**Background**
A firm rents robot cells to small factories for handling, machine tending and gluing. Its customers are often new to robots: arms get driven past their travel, moved between sites every few weeks and fitted with a new tool for each job. It needs a floor-mounted six-axis industrial robot arm. The control cabinet is supplied separately.

**Goals**
- Carry 6 kg at the tool flange, with 1,435 mm reach from the vertical base axis to the wrist.
- Turn the base and shoulder at 200°/s or more.
- Return to a taught point within ±0.1 mm.
- Turn each of the last two joints at least 300° either way, so that a glue path round a part is not broken.
- If one of the first three joints runs past its travel at full speed, stretched and loaded, only cheap parts may need renewal.
- Let a fitter restore the zero of every joint on site with hand tools.

**Constraints**
- Mass with cables: 80 kg at most. One crane hook must lift the arm.
- Floor plate: four M16 anchors on a 260 mm square.
- Tool face: ISO 9409-1-50-4-M6, with a proof load of 180 N at rest.
- Supply: 220 V single phase, 2.2 kW.
- Indoors at 0 to 45 °C, with dust and some coolant mist, two shifts a day.
- Volume: 300 a year.
- Works cost without the cabinet: €7,000 at most.
- The maker is a machine-building shop with three-axis mills. Tooling for any one piece may cost €10,000 at most.

**Design reasoning**

**What the stretched arm asks**

I split the reach into 90 mm from the base axis to the shoulder, 745 mm of upper arm and 600 mm of forearm, which makes 1,435 mm. The worst pose is level and straight. With the hand stretched too, the load hangs 745 + 600 + 130 = 1,475 mm from the shoulder, so it alone asks 6 × 9.81 × 1.475 = 87 N m. With the arm's own weight I estimate 287 N m at the shoulder and 90 N m at the elbow. I count the load at the flange face, so a long tool must weigh less.

**Where the motors sit**

A forked upper arm carries its load centrally, but the forearm strikes it when folding. I set the upper arm 165 mm beside the base axis and bring the forearm back into the plane of that axis, so it swings past and the elbow gets 297° of travel. The price is twist in the upper arm. About 21 kg hangs 165 mm aside, and 9 kg of that up to 191 mm further, which gives at most 34 + 17 = 51 N m.

For the wrist, the usual way is three motors behind the elbow, with nested shafts through the forearm. Those shafts and their bearings cost too much at 300 a year. I put only motor 4 behind the elbow. Motor 5 lies in the forearm and motor 6 in the hand, which sits 140 mm to the side. The three wrist axes then do not meet in one point, which makes the controller's arithmetic harder.

Motor 1 rides in the turret with the case of its reducer, while the output stands still on the base plate. A motor hung in the pedestal would fill the space where the harness climbs.

**Six joints**

A size 25 strain wave reducer peaks at 178 N m, less than the shoulder needs just to hold still, and its bearing takes 156 N m of tilt, less than the stretched arm puts on the base axis. Axes 1 and 2 therefore get cycloidal reducers.

- Axis 1: 1 kW motor, ratio 121. The reducer limits it to 167 N m rated and 412 at peak.
- Axis 2: the same motor, ratio 141. It gives 3.18 × 141 × 0.78 = 349.7 N m against 287, and the brake holds 3.2 × 141 = 451 N m.
- Axis 3: 600 W, size 25 strain wave, ratio 80: 110 N m rated and 178 at peak.
- Axis 4: 200 W and the same reducer: 39 N m. The load's lever is at most √(140² + 130²) = 191 mm, or 11 N m.
- Axis 5: 150 W through a mitre pair and a hollow size 17 reducer, ratio 100: 31 N m.
- Axis 6: the same motor, ratio 50: 18 N m.

At 223°/s the first two motors turn at 4,500 and 5,240 rpm, under their 6,000. Lifting the stretched arm at that speed takes 287 × 3.9 = 1.1 kW at the joint, so the 2.2 kW supply speaks against larger motors. Sharing motors and reducers between axes also helps the cost.

The elbow is the tight joint: its reducer is rated for 82 N m and gravity asks 90. The permitted mean load is 113. A size 32 unit would need a barrel wider than my 128 mm, and its weight would hang at the end of the upper arm, so I keep size 25. Its life over two shifts a day has yet to be worked out.

Eight M10 screws on a 70 mm circle hold each cycloidal output. At 33 kN each, friction carries 8 × 33,000 × 0.15 × 0.035 = 1,390 N m, against a peak of 800.

**Running past the end**

Axes 1 to 3 meet polyurethane pads 2° past their software limits. Rigid stops behind the pads would pass a crash into castings and reducers. I use aluminium tubes, 15 mm across with 1.5 mm walls, which fold at about 13 kN and are then renewed.

I estimate 325, 335 and 145 J for the three axes, against 405, 365 and 180 J that the stops take up. Axis 1 has a steel block that slides against one of two 38 mm tubes. Axis 2 folds two 26 mm tubes, and axis 3 folds one.

By these estimates the tubes take up the energy, on axis 2 with only 30 J to spare, but they stop the arm too hard. At 92 mm from axis 3 the tube brakes with 13,000 × 0.092 = 1,196 N m, and most of that tilts the bearing of reducer 4, which takes 156. Axis 1, with friction, brakes about 43 kg m² (325 J at 3.89 rad/s) with 17,000 × 0.085 = 1,445 N m, or 34 rad/s². The load alone then tilts that bearing with 6 × 34 × 1.565 × 0.65 = 208 N m. Axis 2 brakes harder still, with 26,000 × 0.099 = 2,574 N m.

Axis 4 runs onto a horn, and axes 5 and 6 have software limits only.

**Leads across a joint that turns 670°**

Cables inside every joint would need large hollow reducers. I lead two sleeved harnesses over axes 1 to 4 in open loops, 640 to 920 mm long, which a fitter can change. Split entries close round a finished harness, so its plugs stay on.

Axis 5 turns ±335°, too far for a loop. Leads twisted along its 93 mm wire tube would take 3,600° per metre, far too much for a screened pair 1.3 mm thick. They are bonded instead into a band 560 mm long, wound five turns between a fixed spool and a cup in the hand. At the limits it has 4.07 and 5.93 turns, so its mean radius runs from 21.9 to 15.0 mm. The band bends and never twists.

**Castings for 300 a year**

A die for one housing would break the €10,000 limit. The pedestal, base plate, turret, housings and arm tubes are sand cast in A356, with 1.1° of draft and 3 mm left on machined faces. Cores make the housings and tubes hollow, and almost every seat is square to the others for three-axis mills. The wrist's slanted face and a few slanted holes need an angle plate.

A welded steel pedestal needs no pattern. In the shape I want, however, it weighs over 30 kg against about 11 in aluminium, and the arm would pass 80 kg.

The upper tube is weakest at its ends, 94 mm outside and 82 inside. The 800 N m peak gives 800,000 × 47 / 1.61 million = 23 MPa there, against a yield of 165 and about 60 in fatigue; the notch at the flange is still to be worked out. Its belly is 123 mm across, with eight shallow flutes.

Covers, rings and the forearm hub are turned or cut from 6061. The boxes and cable brackets are laser-cut and folded sheet, and the tool flange is C45. The cup and spool have spiral slits, so they are printed in PA12.

**Putting it together**

The turret, reducer 1 and base plate go onto the pedestal as one group. Reducer 2 and the two large motors follow, then shoulder, upper tube, elbow, drive housing and forearm. The wrist is built on the bench, because its mitre gears are shimmed and its band is wound there. The main harness is drawn in last, and then the remaining covers and the boxes close.

Each joint has a pair of reamed holes for a gauge pin. Axis 6 needs a cranked gauge. A cell in the connector box keeps the encoders counting while the cabinet is off.

**Against the brief**

- Reach: met, 1,435 mm.
- Payload: to be tested. Every motor holds 6 kg at full stretch, but reducer 3 then stands 8 N m over its rating, and long work there shortens its life.
- Speed: 223°/s on both axes by motor speed and ratio; to be tested under load, because lifting the stretched arm that fast asks 1.1 / 0.78 = 1.4 kW of a 1 kW motor.
- Repeatability: to be tested.
- Last two joints: met, ±335° and ±360°. The band's life needs a cycling test.
- Overrun: not met on axes 1 to 3, where a crash can spoil the bearing of reducer 4, which is no cheap part. Before release softer stops with a longer stroke, or a stronger bearing, have to be worked out. All three axes are then to be tested, with a look at the bearings of reducers 3 and 4; the folding force is worked out only.
- Zeroing: met on axes 1 to 5, by pin holes of 6 and 4 mm; the cranked gauge for axis 6 is not drawn yet.
- Mass: met by estimate, about 68 kg plus 3 kg of cables. That is well over the 60 kg I set as my own aim.
- Lifting: met, by a thread on the elbow for a DIN 580 M10 eye bolt, which bears 230 kg against 71. The folded arm hangs about 9° off upright.
- Anchors and tool face: met, with 18 mm holes on a 260 mm square and four M6 on a 50 mm circle. The 180 N proof load is not met at full stretch: with the arm's weight it asks 47 + 180 × 0.73 = 178 N m at the elbow, where the brake holds 160, and 200 + 180 × 1.475 = 466 N m at the shoulder, where it holds 451. The buyer must be asked whether it counts in that pose; if so, both brakes and reducer 3 must grow. Then it is to be tested.
- Supply: to be tested with the cabinet. The motors add up to 3.1 kW and must not all work at their rating together, so the controller has to limit their sum.
- Dust and mist: not met. The sheet boxes shield but do not seal, so mist can reach 220 V contacts. Before release the connector box must become a sealed one and the plug pairs in the motor box sealed types; their room and price have to be worked out, and whether the new plugs still pass the cable hole in the forearm tube.
- Temperature and two shifts: to be tested, as are dust and mist once the contacts are sealed.
- Cost and tooling: not costed. At 300 a year the arm must be priced against €7,000, and each casting's patterns and core boxes against €10,000. Sand casting, shared drives and outside cables serve it.

Other weak spots: the loops of axes 3 and 4 flex on about 35 mm near the ends of travel, where 57 is advised, so they are wearing parts. This stays open until longer loops or another path give them that radius. At full reach and load the controller must hold the wrist to 0.8 g. If the supply fails, the elbow's brake may slip briefly and let a loaded forearm run on: the stop asks up to 172 N m there, and the brake holds 2 × 80 = 160. A stronger brake could pass more than the 178 N m that reducer 3 bears, so I keep this one; gravity asks 90. Before release the run-on at full speed and load must be measured with the supply cut, and the cell's guards set beyond it. The horn of axis 4 has no crush tube behind it, so a run onto it at full speed is to be tested.

The model below still has the open boxes.

design.py (build123d, millimetres) builds the pieces and their assembly, and ends with product, the parts list, where each made piece names the folder of its shop programs. Its other words: bodies: what moves as one, the first standing still; joins: how the copies of a body hold; joints: a tree, each at 0 in the pose drawn; couples: gears, screws, belts and cables; order: each copy with the way it comes from, and how far; show: about six seconds of the product at work; stands: false if it is held, hung or bolted down; mounted: what a wall, door or bench holds; yearly: how many are made in a year; spec: the ratings, loads, sizes and flows of such a product; drives: what moves each axis; tools: tool points with their payload; unit: two parts of one bought reducer or screw; harnesses: wires and cables with their ends, holds and runs, cut to length; tolerances: datums, sizes and fits that matter, by piece. Part 1 of 4:

FILE: design.py
"""Six-axis industrial robot arm: 6 kg payload, 1435 mm reach, offset wrist."""
import functools
import math
from collections import namedtuple

from build123d import *


# ---------------------------------------------------------------- axes
SHOULDER_OUT, SHOULDER_HEIGHT = 90, 540      # axis 2, ahead of axis 1 and above the floor
ARM_SIDE, UPPER_ARM = 165, 745               # upper arm beside axis 1; axis 2 to axis 3
FOREARM, WRIST_SIDE, FLANGE_DROP = 600, 140, 130
POSE = (5, -11.5, -42.5, 6, 78, 0)           # from upper arm upright, forearm level, tool down
LIMITS = ((-160, 160), (-140, 90), (-66, 231), (-50, 230), (-335, 335), (-360, 360))      # axis 4 turns 140 each way from 90

# ---------------------------------------------------------------- shop sizes
STOCK = 3        # machining allowance on castings
DRAFT = 1.1      # degrees, on castings
PRINT = 25       # length of core prints
LEAD = 0.5       # lead-in chamfer of seats and spigots, and the break of cut edges that a hand meets
DEBURR = 0.3     # the break of edges where a cut runs out through a curved skin
PLAY = 0.03      # comes off the diameter of every spigot
GRIP = 0.03      # interference of dowels and of the wire tube; keys take a fifth of it
PITCH = {3: 0.5, 4: 0.7, 5: 0.8, 6: 1, 8: 1.25, 10: 1.5, 22: 1, 32: 1.5}   # M22: ring nut; M32: gland
CLEAR = {3: 3.4, 4: 4.5, 5: 5.5, 6: 6.6, 8: 9, 10: 11}
X, Y, Z = Vector(1, 0, 0), Vector(0, 1, 0), Vector(0, 0, 1)
UP = (Align.CENTER, Align.CENTER, Align.MIN)

# A pattern of holes in a face. kind: "drill", "tap" or "ream"; sink: diameter and depth of a counterbore.
Holes = namedtuple("Holes", "face points kind d depth through sink", defaults=(False, None))
# A faced end with stepped bores: the diameter faced, the height cleared above it, and steps (diameter, depth, is a fit).
Seat = namedtuple("Seat", "face d above steps")


def facing(normal, x=0, y=0, z=0):
    """A face that looks along normal. Its own x is the piece's x, or y on faces that look along x."""
    return Plane((x, y, z), x_dir=Y if abs(normal.X) > 0.99 else X if abs(normal.X) < 0.01 else Z.cross(normal), z_dir=normal)


def polar(r, angle):
    return r * math.cos(math.radians(angle)), r * math.sin(math.radians(angle))


def circle(d, count, start=0):
    return [polar(d / 2, start + 360 * k / count) for k in range(count)]


def grid(w, h):
    return [(w / 2, h / 2), (-w / 2, h / 2), (-w / 2, -h / 2), (w / 2, -h / 2)]


def pair(w):
    return [(-w / 2, 0), (w / 2, 0)]


ONE = [(0, 0)]

# ---------------------------------------------------------------- bought drives
Motor = namedtuple("Motor", "frame length flange notch pilot bolts screw shaft shaft_length key")
MOTOR_1000 = Motor(80, 166, 10, 26, 70, circle(90, 4, 45), 5, 19, 35, 6)
MOTOR_600 = Motor(60, 163, 10, 20, 50, circle(70, 4, 45), 5, 14, 30, 5)
MOTOR_200 = MOTOR_600._replace(length=125)
MOTOR_150 = Motor(40, 102, 5, 12, 30, circle(46, 4, 45), 4, 8, 25, 3)
SOCKET_BACK, SOCKET_APART, SOCKET_HIGH = 15, 21, 5                          # sockets on the motors

# Reducers stand on the face of their bolt flange, with the output toward +z. Flanges, pilots and ratings follow the RV-20E, the RV-42N
# and the CSG-2UH; the holes of their outputs and the hollow input shaft are made to order
Reducer = namedtuple("Reducer", "flange_d flange body_d body hub_d output pilot_d pilot bolts screw out_bolts out_screw out_depth")
CYCLO_20 = Reducer(145, 20, 124, 36, 105, 40, 124, 16, circle(135, 12, 15), 6, circle(70, 8, 22.5), 10, 18)
CYCLO_42 = Reducer(159, 14, 136, 36, 118, 40, 136, 16, circle(148, 16, 11.25), 6, CYCLO_20.out_bolts, 10, 18)
CYCLO = {1: CYCLO_20, 2: CYCLO_42}
PIN_D, PIN_LENGTH, PIN_LAND, PIN_AT, THICK_WASHER = 10, 20, 2, (44, 0), 2   # the diamond dowel and the hardened washers of both outputs
# Grease is pumped in through the output, crosses the pins and bearings, and leaves on the motor's side, or the other way round
GREASE_AT, GREASE_WAY, GREASE_Z = {1: (0, 0), 2: (0, 40)}, 5, 13.5          # the way through each output, its bore, and the height of its cross bore
PLUG_D, PLUG_LENGTH = 6, 6                                                  # taper plugs, which tighten in the ports' threads
PORT_RING, PORT_SEAT = (6, 2), (10, 1.6)                                    # the O-ring where it meets the casting, and its recess
WAVE_25 = Reducer(107, 10, 86, 43, 62, 46, 67, 6, circle(96, 10, 18), 5, circle(42, 8, 22.5), 8, 15)
WAVE_17 = Reducer(79, 8, 63, 31, 46, 34, 48, 6, circle(71, 8, 22.5), 4, circle(32, 6, 0), 5, 10)
SEAL_BORE, SEAL_D, SEAL_WIDTH, SEAL_DEPTH = 30, 45, 7, 31                   # lip seals under motors 1 and 2
GRUB = 15                # set screws of the large hubs, from the motor's face
SMALL_GRUB = 6.5         # the same on motors 5 and 6
WAVE_25_MOTOR, WAVE_17_MOTOR = 30, 19                                       # motor face behind the reducer's flange
HOLLOW_D, HOLLOW_BORE, HOLLOW_COLLAR, HOLLOW_LENGTH = 22, 16, 26, 36        # input shaft of reducer 5
MITRE_MODULE, MITRE_TEETH, MITRE_FACE, MITRE_FRONT, MITRE_BACK = 1.5, 30, 8, 19, 41
PINION_HUB, WHEEL_HUB, SHIM, RING_NUT, KEY_LENGTH, WHEEL_KEY, WHEEL_KEY_Y = 24, 32, 0.5, (28, 4.5), 16, 3, 31

# ---------------------------------------------------------------- stops and zero holes
# Axes 1 to 3 meet polyurethane pads, which take the drives' torque. Behind the pads stand aluminium tubes, which fold in a crash at about 13 kN,
# over two thirds of their free length, and are then renewed. Stretched with 6 kg at full speed, rotors and gravity included:
#   axis 1 brings 325 J; a long tube takes 310 J in 24 mm, and the friction of the sliding block 95 J
#   axis 2 brings 335 J; two short tubes take 365 J in 14 mm
#   axis 3 brings 145 J; one short tube takes 180 J
# Axis 4 runs onto a horn; axes 5 and 6 have software limits
OVERRUN, PAD_D, PAD_THICK = 2, 15, 5                     # degrees from each limit to its stop
PAD_SPIGOT, PAD_KNURL = 3, 0.15                          # the length of the pad's knurled plug, and its interference
CRUSH_BORE, CRUSH_FLOOR, CRUSH_SHORT, CRUSH_LONG = 12, 2, 26, 38
STOP_REACH, STOP_CUTTER = CRUSH_SHORT + PAD_THICK, 20    # from a short tube's seat to the face of its pad; the cutter that mills the seats
CRUSH_BOLT = Holes(facing(Z, z=CRUSH_FLOOR), ONE, "drill", CLEAR[4], CRUSH_FLOOR, True)
BUFFER_D, BUFFER_LENGTH = 16, 12
LARGE_GAUGE_D, GAUGE_D = 6, 4                            # a pin passes two reamed holes at the zero of each axis: the large one on axes 1 and 2


def turned(points, angle, x=0, y=0):
    """An outline turned about its origin, and then shifted."""
    return [(*tuple(Vector(u, v).rotate(Axis.Z, angle) + Vector(x, y))[:2], *corner) for u, v, *corner in points]


def crush_holes(face, points=ONE):
    return Holes(face, points, "tap", 4, 7.2)


def stop_seat(centre, angle, side, clear, r):
    """The seat of the crush tubes for a lug that turns about y through centre, and ends at angle from +z toward +x. The seat's own x points outward."""
    out = Z.rotate(Axis.Y, angle)
    ahead = Y.cross(out) * side
    return Plane(Vector(centre) + out * r + ahead * (clear + STOP_REACH), x_dir=out, z_dir=-ahead)


def seat_pass(seat, inward, floor):
    """The two ends of the cutter's way along such a seat, with its tip at y = floor."""
    return [Vector(p.X, floor, p.Z) for p in (seat.from_local_coords((along, 0, STOP_CUTTER / 2)) for along in (32, -inward))]


def pin_hole(face, at=PIN_AT):
    return Holes(face, [at], "ream", PIN_D - GRIP, PIN_LENGTH / 2)


# ---------------------------------------------------------------- pedestal and base plate
FOOT, FOOT_TOP, FOOT_PAD, FOOT_RELIEF, CORNER_R, FOOT_HOLE = 300, 24, 62, 3, 28, 90
PLATE, PLATE_UNDER, PEDESTAL_TOP, PLATE_TOP, PLATE_HOLE = 236, 317, 336, 354, 110
GAP_WIDTH, GAP_HEIGHT = 136, 12                  # the slots between pedestal and base plate
UPRIGHT_Y, UPRIGHT_X, UPRIGHT_WALL, WINDOW = 95, -92, 20, 100
UPRIGHT = [(UPRIGHT_X, FOOT_TOP), (82, FOOT_TOP), (82, 40, 8), (-31, 157, 45), (-31, 262, 32), (75, 292, 10), (75, PLATE_UNDER), (UPRIGHT_X, PLATE_UNDER)]
SHEET, BRACKET_SHEET, BRACKET_WIDTH = 1.5, 3, 44
BOX_FRONT, BOX_BACK, BOX_WIDTH, BOX_HEIGHT, BOX_LIP, BOX_FLOOR = 36, 158, 136, 142, 18, 26
BOX_LENGTH, BOX_X = BOX_BACK - BOX_FRONT, (BOX_FRONT + BOX_BACK) / 2
BOX_BOLTS = grid(84, 104)
BOX_LID_SCREWS, BOX_LID_SCREW_Z = (8, 48), 11
BOX_GLAND_Y, BOX_GLAND_Z = -30, 68
ENTRY_HOLE, ENTRY_FLANGE, ENTRY_THICK, ENTRY_BOLTS = 40, (66, 46), 4, pair(54)      # split cable entries; every plug passes their holes
EARTH_BAR, EARTH_BAR_AT, EARTH_STUDS, EARTH_WAYS, EARTH_PITCH = (84, 9, 9), (2, -41), pair(74), 8, 7.5
SOCKET_Y, SOCKET_Z, SOCKET_CUT, SOCKET_BOLTS = {"Power": -30, "Encoder": 30}, 75, (35, 86), grid(32, 103)   # size 16 B bulkhead housings
BOARD, BOARD_BOLTS, BOARD_AT, STANDOFF = (76, 56), grid(68, 48), (-12, 14), 8
BOARD_THICK, BOARD_PLUG, CELL_Y = 1.6, (-19, -17), 9
ANCHORS = Holes(facing(Z, z=FOOT_TOP), grid(260, 260), "drill", 18, FOOT_TOP, True)
FOOT_PINS = Holes(facing(Z, z=FOOT_TOP), grid(232, 232), "drill", 7, FOOT_TOP, True)      # drilled on into the floor plate and pinned on site
PEDESTAL_BOLTS = Holes(facing(Z, z=PEDESTAL_TOP), grid(198, 198), "tap", 10, PEDESTAL_TOP - PLATE_UNDER, True)
PEDESTAL_OPENING = Seat(facing(Z, z=PEDESTAL_TOP - GAP_HEIGHT / 2), 0, 0, [(PLATE_HOLE, 13.5, False)])
PEDESTAL_CLIP = Holes(facing(Z, 60, -50, PEDESTAL_TOP - GAP_HEIGHT / 2), ONE, "tap", 6, 13, True)
UPRIGHT_CLIP = Holes(facing(-Y, -50, -UPRIGHT_Y, 195), ONE, "tap", 6, UPRIGHT_WALL, True)
PEDESTAL_HOLES = [ANCHORS._replace(face=facing(-Z)), FOOT_PINS._replace(face=facing(-Z)), PEDESTAL_BOLTS, PEDESTAL_CLIP, UPRIGHT_CLIP,
                  Holes(facing(-Z, BOX_X, 0, FOOT_RELIEF), BOX_BOLTS, "tap", 5, BOX_FLOOR - FOOT_RELIEF, True)]

REDUCER_1_Z = 404
BOSS_TOP, BOSS_D, BOSS_TAPER, STEP_TOP, STEP_D, RIB_END, RIB_WIDTH = REDUCER_1_Z - CYCLO_20.output + 3, 134, 1, 360, 148, 108, 20
STOP_X, STOP_BLOCK, STOP_TONGUE, STOP_FOOT, STOP_TONGUE_X = 88, (34, 62, 34), 16, 16, -12
# The block's neck slides in a window of the base plate, between the two long crush tubes; a keeper clamps it from below
TRACK_UNDER, KEEPER_THICK, STOP_WINDOW = 341, 9, (24, STOP_BLOCK[1] + 2 * CRUSH_LONG + 0.6, 4.5)
ZERO_Y, ZERO_BOSS, ZERO_BOSS_Y, ZERO_TOP = 96, 26, 101, 367
PAD_TOP = PLATE_TOP + 2
TRACK, TRACK_LENGTH, TRACK_FACE = PAD_TOP - TRACK_UNDER, 116, (STOP_BLOCK[0] + 2, STOP_WINDOW[1] + 22)
STOP_NECK, TRACK_PAD = (STOP_WINDOW[0] - 0.4, TRACK - 0.3), (STOP_BLOCK[0], STOP_WINDOW[1] + 12, 3)
BASE_SEAT = Seat(facing(Z, z=BOSS_TOP), BOSS_D + 4, STOCK, [(CYCLO_20.hub_d, 3, True)])
BASE_BOLTS = Holes(facing(Z, z=PLATE_TOP), PEDESTAL_BOLTS.points, "drill", CLEAR[10], PLATE_TOP - PEDESTAL_TOP, True, (18, 10))
BASE_HUB = Holes(facing(-Z, z=PEDESTAL_TOP + GAP_HEIGHT / 2), CYCLO_20.out_bolts, "drill", CLEAR[10], 22, True, (21, 10))
BASE_PIN = pin_hole(facing(Z, z=REDUCER_1_Z - CYCLO_20.output))
BASE_ZERO = Holes(facing(Z, 0, ZERO_Y, ZERO_TOP), ONE, "ream", LARGE_GAUGE_D, ZERO_TOP - BASE_HUB.face.origin.Z, True)
BASE_GREASE_WAY = Holes(BASE_PIN.face, [GREASE_AT[1]], "drill", GREASE_WAY, BASE_HUB.depth, True, PORT_SEAT)
BASE_GREASE = Holes(BASE_HUB.face, [GREASE_AT[1]], "tap", 6, 8)        # the lowest point of reducer 1, reached through the pedestal's opening
BASE_HOLES = [BASE_BOLTS, BASE_HUB, BASE_PIN, BASE_ZERO, BASE_GREASE_WAY, BASE_GREASE]
STOP_BOLTS = Holes(facing(Z, z=STOP_FOOT), [(0, y) for y, _ in pair(33)], "drill", CLEAR[8], STOP_FOOT + STOP_NECK[1], True, (14, 14.5))      # 8 N m, so that it slides at about 4 kN
KEEPER_BOLTS = Holes(facing(Z, z=KEEPER_THICK), STOP_BOLTS.points, "tap", 8, KEEPER_THICK, True)
STOP_PADS = [Holes(facing(Y * side, -3, side * STOP_TONGUE / 2, 26), ONE, "ream", CRUSH_BORE, STOP_TONGUE, True) for side in (1, -1)]
STOP_TUBES = [crush_holes(facing(Y * side, 0, side * STOP_BLOCK[1] / 2, -TRACK / 2)) for side in (1, -1)]
STOP_BRACKET = Holes(facing(X, STOP_BLOCK[0] / 2, 0, 9), pair(20), "tap", 5, 8.5)
# Cable brackets: leg below and above the screws, level part, sloping tab, its slope, width.
Bracket = namedtuple("Bracket", "below above level tab slope width")
TURRET_BRACKET, BASE_BRACKET = Bracket(10, 39, 34, 52, 50, BRACKET_WIDTH), Bracket(7, 16, 19, 32, 45, 36)

# ---------------------------------------------------------------- turret (origin on axis 1, at the floor)
DISC_D, DISC_UNDER, DISC_TOP, CROWN_D, CROWN_TOP = 186, 392, 414, 148, 435
BLOCK, BLOCK_R, MOTOR_1_Z, MOTOR_2_Y = 84, 6, 468, 9
WALL_R, WALL_FRONT, REDUCER_2_Y, WALL_BOSS_D, WALL_BOSS_Y = 81, 52, 88, 122, 42
WALL_FOOT = [(-122, 407, 8), (-60, 394), (56, 394), (56, 420)]
# Seen from axis 2: where the wall's straight flanks meet its round top.
WALL_TOUCH = [math.degrees(math.atan2(z - SHOULDER_HEIGHT, x + SHOULDER_OUT) + side * math.acos(WALL_R / math.hypot(x + SHOULDER_OUT, z - SHOULDER_HEIGHT))) % 360
              for (x, z, *_), side in ((WALL_FOOT[-1], 1), (WALL_FOOT[0], -1))]
WALL_FLANK = Plane(Pos(-SHOULDER_OUT, WALL_FRONT, SHOULDER_HEIGHT) * Rot(0, 90 - WALL_TOUCH[0], 0) * Pos(0, 0, WALL_R) * Rot(-DRAFT, 0, 0))
BRACKET_PAD_X, BRACKET_PAD_Z = 118, (DISC_UNDER + 2, DISC_TOP - 1)
GUSSET, GUSSET_SWEEP = 9, [(WALL_FRONT, 515), (44, 455, 70), (12, 420, 40), (0, 413)]      # its thickness, and its edge in y and z
# The lug of axis 1 hangs under the front of the disc; each flank lies flat on its pad
LUG_1_Z, LUG_1_ROOT, LUG_1_ANGLE = 374, 68, math.radians(180 - LIMITS[0][1] - OVERRUN)
LUG_1 = [(-u, side * (u * math.sin(LUG_1_ANGLE) - STOP_TONGUE / 2 - PAD_THICK) / math.cos(LUG_1_ANGLE))
         for u, side in ((LUG_1_ROOT, 1), (DISC_D / 2 - 1.5, 1), (DISC_D / 2 - 1.5, -1), (LUG_1_ROOT, -1))]
# The two abutments of axis 2 stand on the wall, and carry the crush tubes that the shoulder's lug meets
LUG_2_WIDTH, LUG_2_FACE, LUG_2_SPAN, ABUTMENT, ABUTMENT_Y = 42, -75, (82, 118), 30, 104
STOP_2_R, STOP_2_PITCH = 99, 19
STOPS_2 = [(limit + side * OVERRUN, side) for side, limit in zip((-1, 1), LIMITS[1])]
ABUTMENTS = [turned([(side * (LUG_2_WIDTH / 2 + STOP_REACH + u), v, 3) for u, v in ((-STOCK, inner), (ABUTMENT, inner), (ABUTMENT, LUG_2_SPAN[1] - 4), (-STOCK, LUG_2_SPAN[1] + 2))][::side],
                    -angle, -SHOULDER_OUT, SHOULDER_HEIGHT) for (angle, side), inner in zip(STOPS_2, (78, 56))]
TURRET_TUBES = [crush_holes(stop_seat((-SHOULDER_OUT, ABUTMENT_Y - PAD_D / 2, SHOULDER_HEIGHT), *stop, LUG_2_WIDTH / 2, STOP_2_R), pair(STOP_2_PITCH)) for stop in STOPS_2]
TURRET_PASSES = [seat_pass(holes.face, 26, REDUCER_2_Y + 0.3) for holes in TURRET_TUBES]
# Zero holes: in an ear over the base plate's boss, and in the rear abutment
ZERO_1_EAR, ZERO_1_Z, ZERO_2_AT = (20, 13), 394, (64, -68)
TURRET_ZEROS = [Holes(facing(-Z, 0, ZERO_Y, ZERO_1_Z), ONE, "ream", LARGE_GAUGE_D, ZERO_1_EAR[1], True),
                Holes(facing(Y, ZERO_2_AT[0] - SHOULDER_OUT, ABUTMENT_Y, ZERO_2_AT[1] + SHOULDER_HEIGHT), ONE, "ream", LARGE_GAUGE_D, 10)]
MOTOR_STEPS = [(MOTOR_1000.pilot, 4, True), (SEAL_D + 3, SEAL_DEPTH - SEAL_WIDTH - 1, False), (SEAL_D, SEAL_DEPTH, True)]
GREASE_ROOM, GREASE_DEPTH, GREASE_PORTS = 114, 22, 106       # on its motor side each cycloidal reducer has a port and a vent, this far apart
CYCLO_STEPS = {k: [(r.pilot_d, r.pilot + 1, True), (GREASE_ROOM, GREASE_DEPTH, False)] for k, r in CYCLO.items()}
SKIRT = REDUCER_1_Z - LUG_1_Z
TURRET_SEATS = [
    Seat(facing(-Z, z=LUG_1_Z), 0, 0, [(CYCLO_20.flange_d + 2, SKIRT, False), *[(d, h + SKIRT, fit) for d, h, fit in CYCLO_STEPS[1]]]),
    Seat(facing(Z, z=MOTOR_1_Z), 0, STOCK, [*MOTOR_STEPS, (38, 44, False)]),
    Seat(facing(Y, -SHOULDER_OUT, REDUCER_2_Y, SHOULDER_HEIGHT), 2 * WALL_R + 2, ABUTMENT_Y - REDUCER_2_Y, CYCLO_STEPS[2]),
    Seat(facing(-Y, -SHOULDER_OUT, MOTOR_2_Y, SHOULDER_HEIGHT), 0, STOCK, [*MOTOR_STEPS, (38, 59, False)])]
TURRET_CASE_1 = Holes(facing(-Z, z=REDUCER_1_Z), CYCLO_20.bolts, "tap", 6, 12)
TURRET_CASE_2 = Holes(TURRET_SEATS[2].face, CYCLO_42.bolts, "tap", 6, 18)
TURRET_MOTOR_1 = Holes(TURRET_SEATS[1].face, MOTOR_1000.bolts, "tap", 5, 12)
TURRET_MOTOR_2 = Holes(TURRET_SEATS[3].face, MOTOR_1000.bolts, "tap", 5, 12)
TURRET_RIM = [Holes(facing(Vector(polar(1, angle)), *polar(DISC_D / 2, angle), 400), ONE, "tap", 5, 9) for angle in range(255, 290, 10)]      # for the user's hose clips
TURRET_MARK = (18, 4, 2, 421)                    # slot in the crown: length, width, depth, height
ACCESS_MOUTH = (16, 10, 3, MOTOR_1_Z - GRUB - 3)   # the upright mouth of the access hole of motor 1, likewise
TURRET_PAD = Holes(facing(X, BRACKET_PAD_X, 0, 402), STOP_BRACKET.points, "tap", 5, 8.5)
TURRET_CLIP = Holes(WALL_FLANK, [(142, 24)], "tap", 6, 10)
TURRET_GREASE_1 = Holes(facing(Z, z=CROWN_TOP), pair(GREASE_PORTS), "tap", 6, 9, True)
TURRET_GREASE_2 = Holes(facing(-Y, -SHOULDER_OUT, WALL_BOSS_Y, SHOULDER_HEIGHT), circle(GREASE_PORTS, 2, 98), "tap", 6, 8)
TURRET_GREASE_WAYS = TURRET_GREASE_2._replace(kind="drill", d=5, depth=REDUCER_2_Y - WALL_BOSS_Y - GREASE_DEPTH, through=True)
TURRET_EYE = Holes(facing(Z, -SHOULDER_OUT, 62, SHOULDER_HEIGHT + WALL_R), ONE, "tap", 10, 17.5)    # for a DIN 580 M10 eye bolt that steadies the sling; the robot hangs from its elbow
TURRET_ACCESS = [Holes(facing(-Y, 0, -BLOCK / 2, MOTOR_1_Z - GRUB), ONE, "drill", 8, 19, True),
                 Holes(facing(-X, -SHOULDER_OUT - BLOCK / 2, MOTOR_2_Y + GRUB, SHOULDER_HEIGHT), ONE, "drill", 6, 19, True)]
TURRET_OPEN = [*TURRET_RIM, TURRET_ACCESS[1]]      # holes that stay open to the hand, and are countersunk
TURRET_HOLES = [TURRET_CASE_1, TURRET_CASE_2, TURRET_MOTOR_1, TURRET_MOTOR_2, *TURRET_RIM, TURRET_PAD, TURRET_CLIP,
                TURRET_GREASE_1, TURRET_GREASE_2, TURRET_GREASE_WAYS, TURRET_EYE, *TURRET_ACCESS, *TURRET_TUBES, *TURRET_ZEROS]

# ---------------------------------------------------------------- arm tubes (origin in the middle, axis z)
Tube = namedtuple("Tube", "length flange_d flange spigot_d end_r belly_r end_bore belly_bore flutes flute_length flute_depth flute_r bolts screw dowel")
UPPER_TUBE = Tube(510, 127, 8, 96, 47, 61.5, 41, 54.5, 8, 390, 2.8, 35, circle(113, 12, 15), 6, (56.5, 0))
FORE_TUBE = Tube(421, 104, 8, 76, 38.5, 50.5, 33.5, 44.5, 8, 300, 1.6, 30, circle(92, 12, 15), 5, (-46, 0))
SPIGOT, COLLAR, DOWEL_D, DOWEL_LENGTH, DOWEL_DEPTH = 4, 2, 4, 12, 7
FORE_GLAND = Holes(facing(Vector(1, 1, 0).normalized(), *polar(49.5, 45), -90), ONE, "tap", 32, 12, True)      # 30.4 clear; the largest plug of the wrist harness is 28.1 across corners

# ---------------------------------------------------------------- shoulder housing (origin where axis 2 meets the tube's axis)
NECK_R, SHOULDER_NECK, ELBOW_NECK = UPPER_TUBE.flange_d / 2, 120, 115
SHOULDER_R, SHOULDER_IN, SHOULDER_DOME, SHOULDER_COVER_Y, SHOULDER_WEB = 80, -55, 54, 45, 12
SHOULDER_HUB_Y = REDUCER_2_Y + CYCLO_42.output - ARM_SIDE
COVER_D, COVER_BORE, COVER_RIM, COVER_CROWN = 112, 92, 3, 13
NECK_STEPS = [(UPPER_TUBE.spigot_d, SPIGOT + 1, True)]
NECK_CORE = UPPER_TUBE.spigot_d / 2 - STOCK
SHOULDER_SEATS = [
    Seat(facing(-Y, y=SHOULDER_IN), 2 * SHOULDER_R + 2, 10, [(CYCLO_42.body_d + 4, 15, False), (CYCLO_42.hub_d, SHOULDER_HUB_Y - SHOULDER_IN, True)]),
    Seat(facing(Y, y=SHOULDER_COVER_Y), COVER_D + 3, 20, [(COVER_BORE, 18, True), (COVER_BORE - 1, SHOULDER_COVER_Y - SHOULDER_HUB_Y - SHOULDER_WEB, False)]),
    Seat(facing(Z, z=SHOULDER_NECK), 2 * NECK_R + 4, STOCK, NECK_STEPS)]
SHOULDER_HUB = Holes(facing(-Y, y=SHOULDER_HUB_Y), CYCLO_42.out_bolts, "drill", CLEAR[10], SHOULDER_WEB, True)
SHOULDER_PIN = pin_hole(SHOULDER_HUB.face)._replace(depth=SHOULDER_WEB + 5, through=True)
SHOULDER_COVER = Holes(SHOULDER_SEATS[1].face, circle(103, 4, 45), "tap", 4, 8.5)
SHOULDER_FLANGE = Holes(SHOULDER_SEATS[2].face, UPPER_TUBE.bolts, "tap", 6, 14)
SHOULDER_DOWEL = Holes(SHOULDER_SEATS[2].face, [UPPER_TUBE.dowel], "ream", DOWEL_D - GRIP, DOWEL_DEPTH)
SHOULDER_ZERO = Holes(facing(-Y, 0, SHOULDER_IN + 2, 0), [ZERO_2_AT], "ream", LARGE_GAUGE_D, 16, True)             # in an ear on the barrel
SHOULDER_GREASE = Holes(facing(-Z, 0, SHOULDER_HUB_Y + SHOULDER_WEB / 2, -SHOULDER_R), ONE, "tap", 6, 10, False, (11, 2))
SHOULDER_GREASE_WAYS = [Holes(SHOULDER_GREASE.face, ONE, "drill", GREASE_WAY, SHOULDER_R - GREASE_AT[2][1] + 1),
                        Holes(SHOULDER_HUB.face, [(0, -GREASE_AT[2][1])], "drill", GREASE_WAY + 0.5, 8, False, PORT_SEAT)]
SHOULDER_HOLES = [SHOULDER_HUB, SHOULDER_PIN, SHOULDER_COVER, SHOULDER_FLANGE, SHOULDER_DOWEL, SHOULDER_ZERO, SHOULDER_GREASE, *SHOULDER_GREASE_WAYS]
ZERO_SLOT = (4, 22, 2, 98)                       # the sight mark of axis 2: width, length, depth, height

# ---------------------------------------------------------------- elbow housing (origin where axis 3 meets the tube's axis)
ELBOW_R, ELBOW_OUT, ELBOW_BLEND, REDUCER_3_Y, MOTOR_POCKET = 64, 36, 66, -23, 86
MOTOR_3_Y, ELBOW_NECK_CORNER = REDUCER_3_Y + WAVE_25_MOTOR, NECK_R - 0.5
RING_D, RING = 120, 7
FLANGE_SUNK = WAVE_25.flange - 0.5
ELBOW_SEATS = [
    Seat(facing(-Y, y=REDUCER_3_Y - FLANGE_SUNK), 2 * ELBOW_R + 2, 32, [(WAVE_25.flange_d + 1, FLANGE_SUNK, False), (WAVE_25.pilot_d, FLANGE_SUNK + 8, True)]),
    Seat(facing(Y, y=MOTOR_3_Y), MOTOR_POCKET, 50, [(MOTOR_600.pilot, 23, True)]),
    Seat(facing(-Z, z=-ELBOW_NECK), 2 * NECK_R + 4, STOCK, NECK_STEPS)]
ELBOW_CASE = Holes(facing(-Y, y=REDUCER_3_Y), WAVE_25.bolts, "tap", 5, 9.5)
ELBOW_MOTOR = Holes(ELBOW_SEATS[1].face, MOTOR_600.bolts, "tap", 5, 12)
ELBOW_FLANGE = Holes(ELBOW_SEATS[2].face, UPPER_TUBE.bolts, "tap", 6, 14)
ELBOW_DOWEL = Holes(ELBOW_SEATS[2].face, [UPPER_TUBE.dowel], "ream", DOWEL_D - GRIP, DOWEL_DEPTH)
ELBOW_ENTRY = Seat(facing(X, ELBOW_R + 2, 0, -76), 0, 0, [(ENTRY_HOLE, 54, False)])
ELBOW_BOSS, ELBOW_BOSS_ROOT = (ENTRY_FLANGE[0] + 2, ENTRY_FLANGE[1] + 4, 23), 20                                   # the entry's boss at its root, and how far that lies behind its face
ELBOW_ENTRY_BOLTS = Holes(ELBOW_ENTRY.face, ENTRY_BOLTS, "tap", 4, 9.5)
ELBOW_EYE = Holes(facing(Z, 0, -2, ELBOW_R), ONE, "tap", 10, 20, False, (26, 2))        # the lifting point, for a DIN 580 M10 eye bolt
EYE_SEAT = Seat(ELBOW_EYE.face.offset(-ELBOW_EYE.sink[1]), *ELBOW_EYE.sink, [])
# The lug of axis 3 carries a crush tube on each side, square to the flank of the drive housing's dog
DOG_R, DOG_WIDTH, DOG_Y, LUG_3_FACE, LUG_3_FLOOR, ZERO_3_AT = 92, 20, 101, -79, -62, (8, -78)
LUG_3, LUG_3_NOSE = (-7, 30, (-112, -88)), (-1, 17, (-92, -70))          # left, right, and span in z
ELBOW_TUBES = [crush_holes(stop_seat((0, LUG_3_FACE + PAD_D / 2, 0), limit + side * OVERRUN - 90, side, DOG_WIDTH / 2, DOG_R)) for side, limit in zip((-1, 1), LIMITS[2])]
ELBOW_PASSES = [seat_pass(holes.face, 8, LUG_3_FLOOR) for holes in ELBOW_TUBES]
ELBOW_ZERO = Holes(facing(-Y, y=LUG_3_FACE), [ZERO_3_AT], "ream", GAUGE_D, 8)
ELBOW_ACCESS = Holes(facing(X, ELBOW_R, MOTOR_3_Y - GRUB, 0), ONE, "drill", 6, 40, True)
ELBOW_HOLES = [ELBOW_CASE, ELBOW_MOTOR, ELBOW_FLANGE, ELBOW_DOWEL, ELBOW_ENTRY_BOLTS, ELBOW_EYE, *ELBOW_TUBES, ELBOW_ZERO, ELBOW_ACCESS]

# ---------------------------------------------------------------- drive housing and motor box (origin where axes 3 and 4 meet)
DRIVE_R, REDUCER_4_X, MOTOR_4_X, DRIVE_BOSS_R, DRIVE_WINDOW, DRIVE_WEB = 60, -40, 42, 41, 58, 12
DRIVE_HUB_Y = ARM_SIDE + REDUCER_3_Y - WAVE_25.output
EAR_FACE, EAR_THICK, EAR_ROOT, ZERO_EAR = 84, 11, 72, 18           # ears of the dog and of the zero hole
HOOD_FRONT, HOOD_BACK, HOOD_WIDTH, HOOD_HEIGHT = -48, 192, 132, 134
HOOD_SHEET = 2           # stiff enough for the deburring trough
HOOD_PAD = HOOD_HEIGHT / 2 - HOOD_SHEET
HOOD_SCREW_X, HOOD_VENT_X, HOOD_NOTCH = -13, -41, (86, 80)
HOOD_SLOT, HOOD_TIE, HOOD_TIE_LEAN, EDGING = (40, 148), (168, 28), 45, (4, 1)      # the cable's slot in the side plate, its tie, and depth and wall of the edging
DRIVE_SEATS = [
    Seat(facing(Y, y=DRIVE_HUB_Y + 2), 2 * DRIVE_BOSS_R + 4, STOCK, [(WAVE_25.hub_d, 2, True)]),
    Seat(facing(-X, REDUCER_4_X - FLANGE_SUNK), 2 * DRIVE_R + 2, STOCK, [(WAVE_25.flange_d + 1, FLANGE_SUNK, False), (WAVE_25.pilot_d, FLANGE_SUNK + 8, True)]),
    Seat(facing(X, MOTOR_4_X), 2 * DRIVE_R + 2, STOCK, [(MOTOR_200.pilot, 18, True)])]
DRIVE_HUB = Holes(facing(Y, y=DRIVE_HUB_Y), WAVE_25.out_bolts, "drill", CLEAR[8], DRIVE_WEB + 2, True)
DRIVE_SPOTS = Holes(facing(-Y, y=DRIVE_HUB_Y - DRIVE_WEB - 2), WAVE_25.out_bolts, "drill", CLEAR[8], 0, True, (14, 2))
DRIVE_CASE = Holes(facing(-X, REDUCER_4_X), WAVE_25.bolts, "tap", 5, 10.5)
DRIVE_MOTOR = Holes(DRIVE_SEATS[2].face, MOTOR_200.bolts, "tap", 5, 11.5)
DRIVE_ZERO = Holes(facing(Y, ZERO_3_AT[0], EAR_FACE, ZERO_3_AT[1]), ONE, "ream", GAUGE_D, EAR_THICK, True)
DRIVE_CLIP = Holes(facing((Y + Z).normalized(), -34, *polar(DRIVE_R, 45)), ONE, "tap", 6, 9)
DRIVE_EARTH = Holes(DRIVE_SEATS[2].face, [(39, z) for z, _ in pair(24)], "tap", 4, 8.5)
DRIVE_TOP = Holes(facing(Z, HOOD_SCREW_X, 0, HOOD_PAD), grid(40, 20), "tap", 4, 8)
DRIVE_BOTTOM = Holes(facing(-Z, HOOD_SCREW_X, 0, -HOOD_PAD), pair(40), "tap", 4, 8)
DRIVE_HOLES = [DRIVE_HUB, DRIVE_SPOTS, DRIVE_CASE, DRIVE_MOTOR, DRIVE_ZERO, DRIVE_CLIP, DRIVE_EARTH, DRIVE_TOP, DRIVE_BOTTOM]
EXTENSION_D, EXTENSION_START, EXTENSION_SHOULDER = 26, 5, MOTOR_4_X - REDUCER_4_X - 25      # from the face of motor 4
EXTENSION_END = MOTOR_4_X - REDUCER_4_X
HUB_X, FORE_START, HUB_SKIRT = REDUCER_4_X - WAVE_25.output, -98, 19
HUB_WEB = HUB_X - FORE_START
HUB_BOLTS = Holes(facing(Z, z=HUB_WEB - SPIGOT - 0.5), WAVE_25.out_bolts, "drill", CLEAR[8], HUB_WEB - SPIGOT - 0.5, True)
HUB_FLANGE = Holes(facing(Z, z=HUB_WEB), FORE_TUBE.bolts, "tap", 5, 9.5)
HUB_DOWEL = Holes(HUB_FLANGE.face, [FORE_TUBE.dowel], "ream", DOWEL_D - GRIP, DOWEL_DEPTH)
HUB_BUFFER = Holes(facing(X, FORE_TUBE.flange_d / 2, 0, 3), ONE, "tap", 8, 11, False, (BUFFER_D + 1, 1))
HUB_ZERO = Holes(facing(Y, 0, FORE_TUBE.flange_d / 2, 3), ONE, "ream", GAUGE_D, 6)
HUB_HOLES = [HUB_BOLTS, HUB_FLANGE, HUB_DOWEL, HUB_BUFFER, HUB_ZERO]
# The horn stands on the ring of reducer 4, under three of its screws; y points down, to the middle of the arc that axis 4 does not use.
HORN_FOOT, HORN_HEIGHT, HORN_IN, HORN_OUT, HORN_FOOT_ANGLE = 4, 40, 53.5, 64, 43
HORN_ANGLE = 180 - (LIMITS[3][1] - LIMITS[3][0]) / 2 - OVERRUN
HORN_BOLTS = Holes(facing(Z, z=HORN_FOOT), WAVE_25.bolts[1:4], "drill", CLEAR[5], HORN_FOOT, True)
HORN_ZERO = Holes(facing(Y, 0, HORN_OUT, WAVE_25.output - WAVE_25.flange - RING + HUB_ZERO.face.origin.Z), ONE, "ream", GAUGE_D, HORN_OUT - HORN_IN, True)

# ---------------------------------------------------------------- wrist housing (origin where axes 4 and 5 meet)
WRIST_COLLAR = FOREARM + FORE_START - FORE_TUBE.length
WRIST_R, WRIST_ROOM, WRIST_FACE, BARREL_R, BARREL_END, REDUCER_5_Y = 60, 46, 9, 44, 74, 50
SLANT = Vector(-1, -1, 0).normalized()
GASKET, GASKET_FITTED, WRIST_COVER = 1, 0.8, 4
CARTRIDGE_START, CARTRIDGE_X, MOTOR_5_X, CARTRIDGE_D, CARTRIDGE_NOSE = 32, 38, 48, 72, 50
# A cast partition shuts the grease round the mitre gears off from the dry room under the slanted cover
GEAR_FLOOR, PARTITION_Y, PARTITION_X, DRY_ROOM = 13, 5, 10, 21
REDUCER_5_SEAL_D, MOTOR_5_SEAL_D = 52, 37        # outside of the O-rings that seal the faces of reducer 5 and motor 5, and of their seats
FACE_CORD, FACE_GROOVE, FACE_DEPTH = 1.5, 2, 1.2   # their cord, and the width and depth of the seats
WIRE_WAY, WIRE_SLOT = (-8, 32), (16, 10)         # y and z of the slot where the hand's leads pass the cartridge, and its size
TUBE_D, TUBE_BORE, TUBE_END, TUBE_SEAL = 15, 13, 98, (21, 4)       # the tube in which they lie along axis 5, and its lip seal; their plugs pass slot and tube
TUBE_NOTCH = 4                                   # width and depth of the notch that keys the lead spool
WRIST_SEATS = [
    Seat(facing(X, WRIST_COLLAR), FORE_TUBE.flange_d + 4, STOCK,
         [(FORE_TUBE.spigot_d, SPIGOT + 2, True), (FORE_TUBE.spigot_d - 1, WRIST_COLLAR - CARTRIDGE_X, False), (CARTRIDGE_NOSE, WRIST_COLLAR - 18.5, True), (43, WRIST_COLLAR - 15, False)]),
    Seat(facing(Y, y=BARREL_END), 2 * BARREL_R + 4, STOCK,
         [(WAVE_17.flange_d + 1, BARREL_END - REDUCER_5_Y, False), (REDUCER_5_SEAL_D, BARREL_END - REDUCER_5_Y + FACE_DEPTH, False),
          (WAVE_17.pilot_d, BARREL_END - 18, True), (42, BARREL_END - 15, False), (33, BARREL_END - GEAR_FLOOR, False)]),
    Seat(facing(SLANT, *SLANT * WRIST_FACE), 2 * WRIST_R + 4, STOCK, [])]
WRIST_FLANGE = Holes(WRIST_SEATS[0].face, FORE_TUBE.bolts, "tap", 5, 9.5)
WRIST_DOWEL = Holes(WRIST_SEATS[0].face, [FORE_TUBE.dowel], "ream", DOWEL_D - GRIP, DOWEL_DEPTH)
WRIST_CARTRIDGE = Holes(facing(X, CARTRIDGE_X), circle(63, 4, 45), "tap", 4, 11.5)
WRIST_CASE = Holes(facing(Y, y=REDUCER_5_Y), WAVE_17.bolts, "tap", 4, 9.5)
WRIST_LID = Holes(WRIST_SEATS[2].face, circle(105, 6, 30), "tap", 3, 6.5)
WRIST_GREASE = Holes(facing(-Z, z=-57), [(28, 0), (0, -28)], "tap", 6, 13, False, (11, 5))      # inlet at the pinion, outlet behind the wheel
WRIST_GREASE_WAYS = Holes(WRIST_GREASE.face, WRIST_GREASE.points, "drill", 5, 34, True)
WRIST_TUBE = Holes(facing(Y, y=GEAR_FLOOR), ONE, "ream", TUBE_D - GRIP, GEAR_FLOOR - PARTITION_Y + 1, True)
WRIST_ZERO = Holes(facing(-Z, 0, BARREL_END - 5, -BARREL_R), ONE, "ream", GAUGE_D, 5, True)
WRIST_HOLES = [WRIST_FLANGE, WRIST_DOWEL, WRIST_CARTRIDGE, WRIST_CASE, WRIST_LID, WRIST_GREASE, WRIST_GREASE_WAYS, WRIST_TUBE, WRIST_ZERO]

# ---------------------------------------------------------------- hand housing (origin where axes 5 and 6 meet)
HAND_R, HAND_THICK, HAND_CHAMFER, HAND_WALL, HAND_RISE, HAND_BOTTOM, HAND_BLEND = 50, 80, 11, 5, 2, -73, 14
HAND_BOSS_Y, HAND_BOSS_R, HAND_WEB, HAND_MOUTH = BARREL_END - 10 - WRIST_SIDE, 37, 8, 64
HAND_HUB_Y = REDUCER_5_Y + WAVE_17.output - WRIST_SIDE
CAP_D, CAP_BORE, CAP_RIM, CAP_CROWN = 76, 56, 2.5, 8
CUP_SEAT, CUP_ROOM = 50, 62                      # the lead cup's seat on the web, and the cast room round it
REDUCER_6_Z = -82
MOTOR_6_Z = REDUCER_6_Z + WAVE_17_MOTOR
HAND_SEATS = [
    Seat(facing(-Y, y=HAND_BOSS_Y), 2 * HAND_BOSS_R + 4, STOCK, [(WAVE_17.body_d + 2, HAND_HUB_Y - HAND_BOSS_Y - 2, False), (WAVE_17.hub_d, HAND_HUB_Y - HAND_BOSS_Y, True)]),
    Seat(facing(Y, y=HAND_THICK / 2), CAP_D + 4, STOCK, [(CAP_BORE, 10, True), (CUP_SEAT, HAND_THICK / 2 - HAND_HUB_Y - HAND_WEB, False)]),
    Seat(facing(-Z, z=HAND_BOTTOM), 124, STOCK, [(HAND_MOUTH, 14, True)])]
HAND_HUB = Holes(facing(-Y, y=HAND_HUB_Y), WAVE_17.out_bolts, "drill", CLEAR[5], HAND_WEB, True)
HAND_CAP = Holes(HAND_SEATS[1].face, circle(67, 6), "tap", 3, 6.5)
HAND_PLATE = Holes(HAND_SEATS[2].face, grid(78, 58), "tap", 4, 8.5)
HAND_ZERO = Holes(facing(-Z, 0, WRIST_ZERO.face.origin.Y - WRIST_SIDE, -HAND_BOSS_R), ONE, "ream", GAUGE_D, 5, True)
HAND_CUP = Holes(facing(Y, y=HAND_HUB_Y + HAND_WEB), circle(40, 2, 90), "tap", 3, HAND_WEB, True)
HAND_HOLES = [HAND_HUB, HAND_HUB._replace(points=ONE, d=20), HAND_CAP, HAND_PLATE, HAND_ZERO, HAND_CUP]
PLATE_THICK = HAND_BOTTOM - REDUCER_6_Z
MOTOR_PLATE_SEATS = [Seat(facing(Z, z=MOTOR_6_Z), 0, 0, [(MOTOR_150.pilot, 14, True)]),
                     Seat(facing(-Z, z=REDUCER_6_Z), 0, 0, [(WAVE_17.pilot_d, WAVE_17.pilot + 0.5, True)])]
MOTOR_PLATE_BOLTS = Holes(facing(-Z, z=REDUCER_6_Z), HAND_PLATE.points, "drill", CLEAR[4], PLATE_THICK, True)
MOTOR_PLATE_CASE = Holes(facing(-Z, z=REDUCER_6_Z), WAVE_17.bolts, "tap", 4, PLATE_THICK, True)
MOTOR_PLATE_MOTOR = Holes(facing(Z, z=MOTOR_6_Z), MOTOR_150.bolts, "tap", 4, 8.2)
MOTOR_PLATE_ACCESS = Holes(facing(X, HAND_MOUTH / 2, 0, MOTOR_6_Z - SMALL_GRUB), ONE, "drill", 4.5, 18, True)
MOTOR_PLATE_ZERO = Holes(facing(-Z, z=REDUCER_6_Z), [(-45, 0)], "ream", GAUGE_D, 6)      # a cranked gauge joins it to the hole in the flange's rim
MOTOR_PLATE_EARTH = MOTOR_PLATE_MOTOR._replace(points=[(-26, 0)])      # on bare metal
MOTOR_PLATE_HOLES = [MOTOR_PLATE_BOLTS, MOTOR_PLATE_CASE, MOTOR_PLATE_MOTOR, MOTOR_PLATE_ACCESS, MOTOR_PLATE_ZERO, MOTOR_PLATE_EARTH]
MOTOR_PLATE = [(u * x, v * y, *corner) for u, v in grid(2, 2)
               for x, y, *corner in [(HAND_R, HAND_THICK / 2 - HAND_CHAMFER, HAND_BLEND), (HAND_R - HAND_CHAMFER, HAND_THICK / 2)][::int(u * v)]]

# Tool flange to ISO 9409-1-50-4-M6: rim 63 h8, recess 31.5 H7, four M6 and a 6 H7 pin hole on a circle of 50.
FLANGE_D, FLANGE_RECESS, FLANGE_CIRCLE = 63, 31.5, 50
FLANGE_THICK = FLANGE_DROP + REDUCER_6_Z - WAVE_17.output
FLANGE_FLOOR = FLANGE_THICK - 6                  # the recess is 6 deep, and no screw head stands in it
TOOL_WAVE = WAVE_17._replace(out_bolts=circle(22, 6, 30))
RIM_SCREWS = Holes(facing(Z, z=WAVE_17.body), circle(59, 12, 15), "drill", 6, 3, True)      # the sunk screws of the bearing of reducer 6

FLANGE_BOLTS = Holes(facing(Z, z=FLANGE_THICK), TOOL_WAVE.out_bolts, "drill", CLEAR[5], FLANGE_THICK, True, (9, 11.2))
FLANGE_HOLES = [FLANGE_BOLTS, Holes(FLANGE_BOLTS.face, circle(FLANGE_CIRCLE, 4, 45), "tap", 6, 10), Holes(FLANGE_BOLTS.face, [(FLANGE_CIRCLE / 2, 0)], "ream", 6, 7),
                Holes(facing(-X, -FLANGE_D / 2, 0, 3.5), ONE, "ream", GAUGE_D, 5)]

# ---------------------------------------------------------------- clock spring of axis 5 (origin on the web of the hand housing, z along the axis)
# The hand's leads lie side by side as a band, which winds between a spool on the wire tube and a cup in the hand.
# Each has a spiral wall whose ends overlap, and pinch one end of the band in the slit between them
BAND_WIDTH, BAND_THICK, BAND_LENGTH, BAND_TURNS = 15.3, 1.3, 560, 5       # turns from slit to slit, with axis 5 at zero
SPIRAL_WALL, SPIRAL_LAP, SPOOL_GAP, PRINT_PLAY = 1.2, 20, 0.8, 0.4        # the lap is in degrees
SPIRAL_STEP = SPIRAL_WALL + BAND_THICK
CUP_D, CUP_FLOOR, CUP_FOOT, CUP_RECESS, CUP_BOSS = CAP_BORE - 1, 7, 3.5, (42, 5.5), 9      # the recess clears the heads of the hub's screws
SPOOL_R, SPOOL_NECK, SPOOL_SOCKET, SPOOL_GRIP, SPOOL_FLANGE = 10, 18.5, 11, 0.1, 1.5      # the band flexes on no less than SPOOL_R
CUP_SPIRAL, SPOOL_SPIRAL = (CUP_D - SPIRAL_STEP - SPIRAL_WALL) / 2, SPOOL_R - SPIRAL_WALL / 2      # radii of the two slits
SPOOL_HUB, SPOOL_SEAT = 2 * SPOOL_R + SPIRAL_STEP, TUBE_END - WRIST_SIDE - HAND_HUB_Y - HAND_WEB
BAND_LOW = CUP_FLOOR + SPOOL_GAP
BAND_MIDDLE, BAND_HIGH = BAND_LOW + BAND_WIDTH / 2, BAND_LOW + BAND_WIDTH
CUP_BOLTS = Holes(facing(Z, z=CUP_FLOOR), HAND_CUP.points, "drill", CLEAR[3], CUP_FLOOR, True, (6.5, 3.5))
SPOOL_FIT = Holes(facing(-Z, z=SPOOL_SEAT - SPOOL_SOCKET), ONE, "ream", TUBE_D - SPOOL_GRIP, 6)

# ---------------------------------------------------------------- turned pieces
# Profiles run upward as (radius, height); a third figure rounds the corner, or chamfers it if negative.
Profile = namedtuple("Profile", "outside inside")


def spigot(d):
    return (d - PLAY) / 2


def o_ring_spigot(d):
    """A spigot 6 long with the groove for a 1.5 cord."""
    return [(spigot(d), -6, -LEAD), (spigot(d), -4), (d / 2 - 1.2, -4), (d / 2 - 1.2, -2), (spigot(d), -2), (spigot(d), 0)]


def crush_profile(length):
    return Profile([(PAD_D / 2, 0), (PAD_D / 2, length, -0.3)], [(CRUSH_BOLT.d / 2, 0), (CRUSH_BOLT.d / 2, CRUSH_FLOOR), (CRUSH_BORE / 2, CRUSH_FLOOR), (CRUSH_BORE / 2, length, -0.3)])


SHOULDER_COVER_PROFILE = Profile([*o_ring_spigot(COVER_BORE), (COVER_D / 2, 0), (COVER_D / 2, COVER_RIM, -LEAD), (47, COVER_RIM), (37, COVER_CROWN, 6)],
                                 [(42, -6), (42, 2), (37, COVER_CROWN - 6), (ENTRY_HOLE / 2, COVER_CROWN - 6, 3), (ENTRY_HOLE / 2, COVER_CROWN)])
HAND_CAP_PROFILE = Profile([*o_ring_spigot(CAP_BORE), (CAP_D / 2, 0), (CAP_D / 2, CAP_RIM, -LEAD), (29.5, CAP_RIM), (27, CAP_CROWN, 2)],
                           [(24, -6), (24, CAP_CROWN - 2.5), (0, CAP_CROWN - 2.5), (0, CAP_CROWN)])
RING_PROFILE = Profile([(RING_D / 2, 0, -LEAD), (RING_D / 2, RING, 3)], [(WAVE_25.body_d / 2 + 0.3, 0, -LEAD), (WAVE_25.body_d / 2 + 0.3, RING, -LEAD)])
HUB_PROFILE = Profile([(FORE_TUBE.flange_d / 2, -HUB_SKIRT, 4), (FORE_TUBE.flange_d / 2, HUB_WEB, -LEAD)],
                      [(44, -HUB_SKIRT, -LEAD), (44, -2), (WAVE_25.hub_d / 2, -2, -LEAD), (WAVE_25.hub_d / 2, 0), (12, 0), (12, HUB_BOLTS.depth),
                       (FORE_TUBE.spigot_d / 2, HUB_BOLTS.depth), (FORE_TUBE.spigot_d / 2, HUB_WEB, -LEAD)])
FLANGE_PROFILE = Profile([(spigot(FLANGE_D), -2, -LEAD), (spigot(FLANGE_D), FLANGE_THICK, -1)],
                         [(WAVE_17.hub_d / 2, -2, -LEAD), (WAVE_17.hub_d / 2, 0), (5, 0), (5, FLANGE_FLOOR),
                          (FLANGE_RECESS / 2, FLANGE_FLOOR), (FLANGE_RECESS / 2, FLANGE_THICK, -LEAD)])
EXTENSION_PROFILE = Profile([(EXTENSION_D / 2, EXTENSION_START, -LEAD), (EXTENSION_D / 2, EXTENSION_SHOULDER, -3), (spigot(MOTOR_200.shaft), EXTENSION_SHOULDER, 0.8),
                             (spigot(MOTOR_200.shaft), EXTENSION_END, -LEAD)], [(0, EXTENSION_START), (0, EXTENSION_END)])
EXTENSION_SOCKET = Holes(facing(-Z, z=EXTENSION_START), ONE, "ream", MOTOR_200.shaft, MOTOR_200.shaft_length - EXTENSION_START + 1)
EXTENSION_GRUB = Holes(facing(-X, -EXTENSION_D / 2, 0, GRUB), ONE, "tap", 5, 7, True)
EXTENSION_KEY_Z = EXTENSION_END - 12
# The cartridge carries motor 5; heights count from the middle of the wrist.
CARTRIDGE_PROFILE = Profile([*[(r, CARTRIDGE_X + h, *corner) for r, h, *corner in o_ring_spigot(CARTRIDGE_NOSE)], (CARTRIDGE_D / 2, CARTRIDGE_X, -LEAD), (CARTRIDGE_D / 2, MOTOR_5_X, -LEAD)],
                            [(MOTOR_150.pilot / 2, CARTRIDGE_START, -LEAD), (MOTOR_150.pilot / 2, MOTOR_5_X, -LEAD)])
CARTRIDGE_BOLTS = Holes(facing(Z, z=MOTOR_5_X), WRIST_CARTRIDGE.points, "drill", CLEAR[4], MOTOR_5_X - CARTRIDGE_X, True)
CARTRIDGE_MOTOR = Holes(CARTRIDGE_BOLTS.face, MOTOR_150.bolts, "tap", 4, 8.2)
CARTRIDGE_EARTH = Holes(CARTRIDGE_BOLTS.face, pair(58), "tap", 4, CARTRIDGE_BOLTS.depth, True)
CARTRIDGE_HOLES = [CARTRIDGE_BOLTS, CARTRIDGE_MOTOR, CARTRIDGE_EARTH]
TUBE_PROFILE = Profile([(TUBE_D / 2, PARTITION_Y, -0.3), (TUBE_D / 2, TUBE_END, -0.3)], [(TUBE_BORE / 2, PARTITION_Y, 0.5), (TUBE_BORE / 2, TUBE_END, 0.5)])
COVER_ENTRY = Holes(facing(Z, z=COVER_CROWN), ENTRY_BOLTS, "tap", 4, 6, True)
SHOULDER_COVER_BOLTS = Holes(facing(Z, z=COVER_RIM), SHOULDER_COVER.points, "drill", CLEAR[4], COVER_RIM, True)
HAND_CAP_BOLTS = Holes(facing(Z, z=CAP_RIM), HAND_CAP.points, "drill", CLEAR[3], CAP_RIM, True)
RING_BOLTS = Holes(facing(Z, z=RING), WAVE_25.bolts, "drill", CLEAR[5], RING, True, (11.5, 5))
# The ring of reducer 4 has no counterbores under the stop horn, whose screws clamp its foot on solid metal
HORN_RING_SUNK = RING_BOLTS._replace(points=[at for at in WAVE_25.bolts if at not in HORN_BOLTS.points])
HORN_RING_HOLES = [HORN_RING_SUNK, RING_BOLTS._replace(points=HORN_BOLTS.points, sink=None)]
COUNTERSINK_M3 = 6.9


# ---------------------------------------------------------------- sketches and features that many pieces share
def corners(points):
    """A closed outline as (point, radius of the arc that leads to it; positive to the left, 0 for a line)."""
    path = []
    for before, here, after in zip(points[-1:] + points[:-1], points, points[1:] + points[:1]):
        if len(here) == 2:
            path.append((here, 0))
            continue
        at = Vector(here[:2])
        back, on = (Vector(before[:2]) - at).normalized(), (Vector(after[:2]) - at).normalized()
        leg = here[2] / math.tan(math.radians(back.get_angle(on)) / 2) if here[2] > 0 else -here[2]
        path += [(tuple(at + back * leg)[:2], 0), (tuple(at + on * leg)[:2], math.copysign(max(here[2], 0), on.cross(back).Z))]
    return path


def outline(points, plane=Plane.XY):
    path = corners(points)
    edges = []
    for (a, _), (b, r) in zip(path[-1:] + path, path):
        a, b = Vector(a), Vector(b)
        if r:
            sag = r - math.copysign(math.sqrt(r * r - (b - a).length ** 2 / 4), r)
            edges.append(Edge.make_three_point_arc(a, (a + b) / 2 + (b - a).normalized().cross(Z) * sag, b))
        elif (b - a).length > 1e-6:
            edges.append(Edge.make_line(a, b))
    return plane * Face(Wire(edges))


def rectangle(w, h, r=0, x=0, y=0):
    return [(x + u, y + v, r) if r else (x + u, y + v) for u, v in grid(w, h)]


def slab(points, plane, start, end, mode=Mode.ADD):
    """Extrudes an outline between two heights above its plane."""
    extrude(outline(points, plane.offset(start)), end - start, dir=plane.z_dir, mode=mode)


def drafted(points, plane, start, end, mode=Mode.ADD):
    """Extrudes an outline from one height to another, narrowing by the draft."""
    section = outline(points, plane.offset(start))
    extrude(section, abs(end - start), dir=plane.z_dir * math.copysign(1, end - start), taper=DRAFT, mode=mode)


def spin(points, plane=Plane.XY, mode=Mode.ADD):
    """Revolves (radius, height) about the plane's normal."""
    revolve(outline(points, Plane(plane.origin, x_dir=plane.x_dir, z_dir=-plane.y_dir)), Axis(plane.origin, plane.z_dir), mode=mode)


def rod(d, start, end, plane=Plane.XY, mode=Mode.ADD, bore=0):
    spin([(bore / 2, start), (d / 2, start), (d / 2, end), (bore / 2, end)], plane, mode)


def spots(holes, lift=0):
    """The place of each hole's mouth, lifted along the face's normal."""
    return [holes.face.location * Pos(u, v, lift) for u, v in holes.points]


def drill_size(holes):
    """The drill's diameter, and the depth of its full diameter."""
    if holes.kind == "tap":
        return holes.d - PITCH[holes.d], holes.depth + 2 * PITCH[holes.d]
    return (round(holes.d - 0.2, 1), holes.depth + 0.6) if holes.kind == "ream" else (holes.d, holes.depth)


def drill(*patterns):
    """Cuts patterns of holes; blind ones end in the drill's point."""
    cutters = []
    for holes in patterns:
        r, (core, deep) = holes.d / 2, drill_size(holes)
        wall = [(holes.sink[0] / 2, 0.5), (holes.sink[0] / 2, -holes.sink[1]), (r, -holes.sink[1])] if holes.sink else [(r, 0.5)]
        depth = max(holes.depth + 0.5 * holes.through, 0.5 - wall[-1][1])
        end = [(0, -depth)] if holes.through else [(core / 2, -depth), (core / 2, -deep), (0, -deep - core / 2 * math.tan(math.radians(20)))]
        cutter = Solid.revolve(outline([(0, 0.5), *wall, (r, -depth), *end], Plane.XZ), 360, Axis.Z)
        cutters += [at * cutter for at in spots(holes)]
    add(cutters, mode=Mode.SUBTRACT)


def bore(*seats):
    """Faces each end and cuts its stepped bores; the fits get a lead-in."""
    for seat in seats:
        points, level = [(0, seat.above + 1)], 0
        points += [(seat.d / 2, seat.above + 1), (seat.d / 2, 0)] if seat.d else [(seat.steps[0][0] / 2 + LEAD, seat.above + 1)]
        for d, depth, fit in seat.steps:
            points += [(d / 2 + LEAD, level), (d / 2, level - LEAD)] if fit else [(d / 2, level)]
            points.append((d / 2, level := -depth))
        spin([*points, (0, level)], seat.face, Mode.SUBTRACT)


def rims(shape, plane):
    """The outer edges of the faces that lie in a plane."""
    faces = [face for face in shape.faces().filter_by(plane) if abs(plane.to_local_coords(face.center()).Z) < 0.01]
    return [edge for face in faces for edge in face.outer_wire().edges()]


def run_out(shape, seat):
    """The edges where a seat's facing cut runs out through the skin above it."""
    middles = {edge: seat.face.to_local_coords(edge @ 0.5) for edge in shape.edges().filter_by(GeomType.LINE, reverse=True)}
    return [edge for edge, at in middles.items() if abs(math.hypot(at.X, at.Y) - seat.d / 2) < 0.01 and at.Z > DEBURR]


def break_mouth(d, *places):
    """Chamfers the mouths of bores that are no fits."""
    for at in places:
        spin([(0, LEAD), (d / 2 + 2 * LEAD, LEAD), (d / 2 - LEAD, -2 * LEAD), (0, -2 * LEAD)], Plane(at), Mode.SUBTRACT)


def turn(profile):
    spin(profile.outside + profile.inside[::-1])
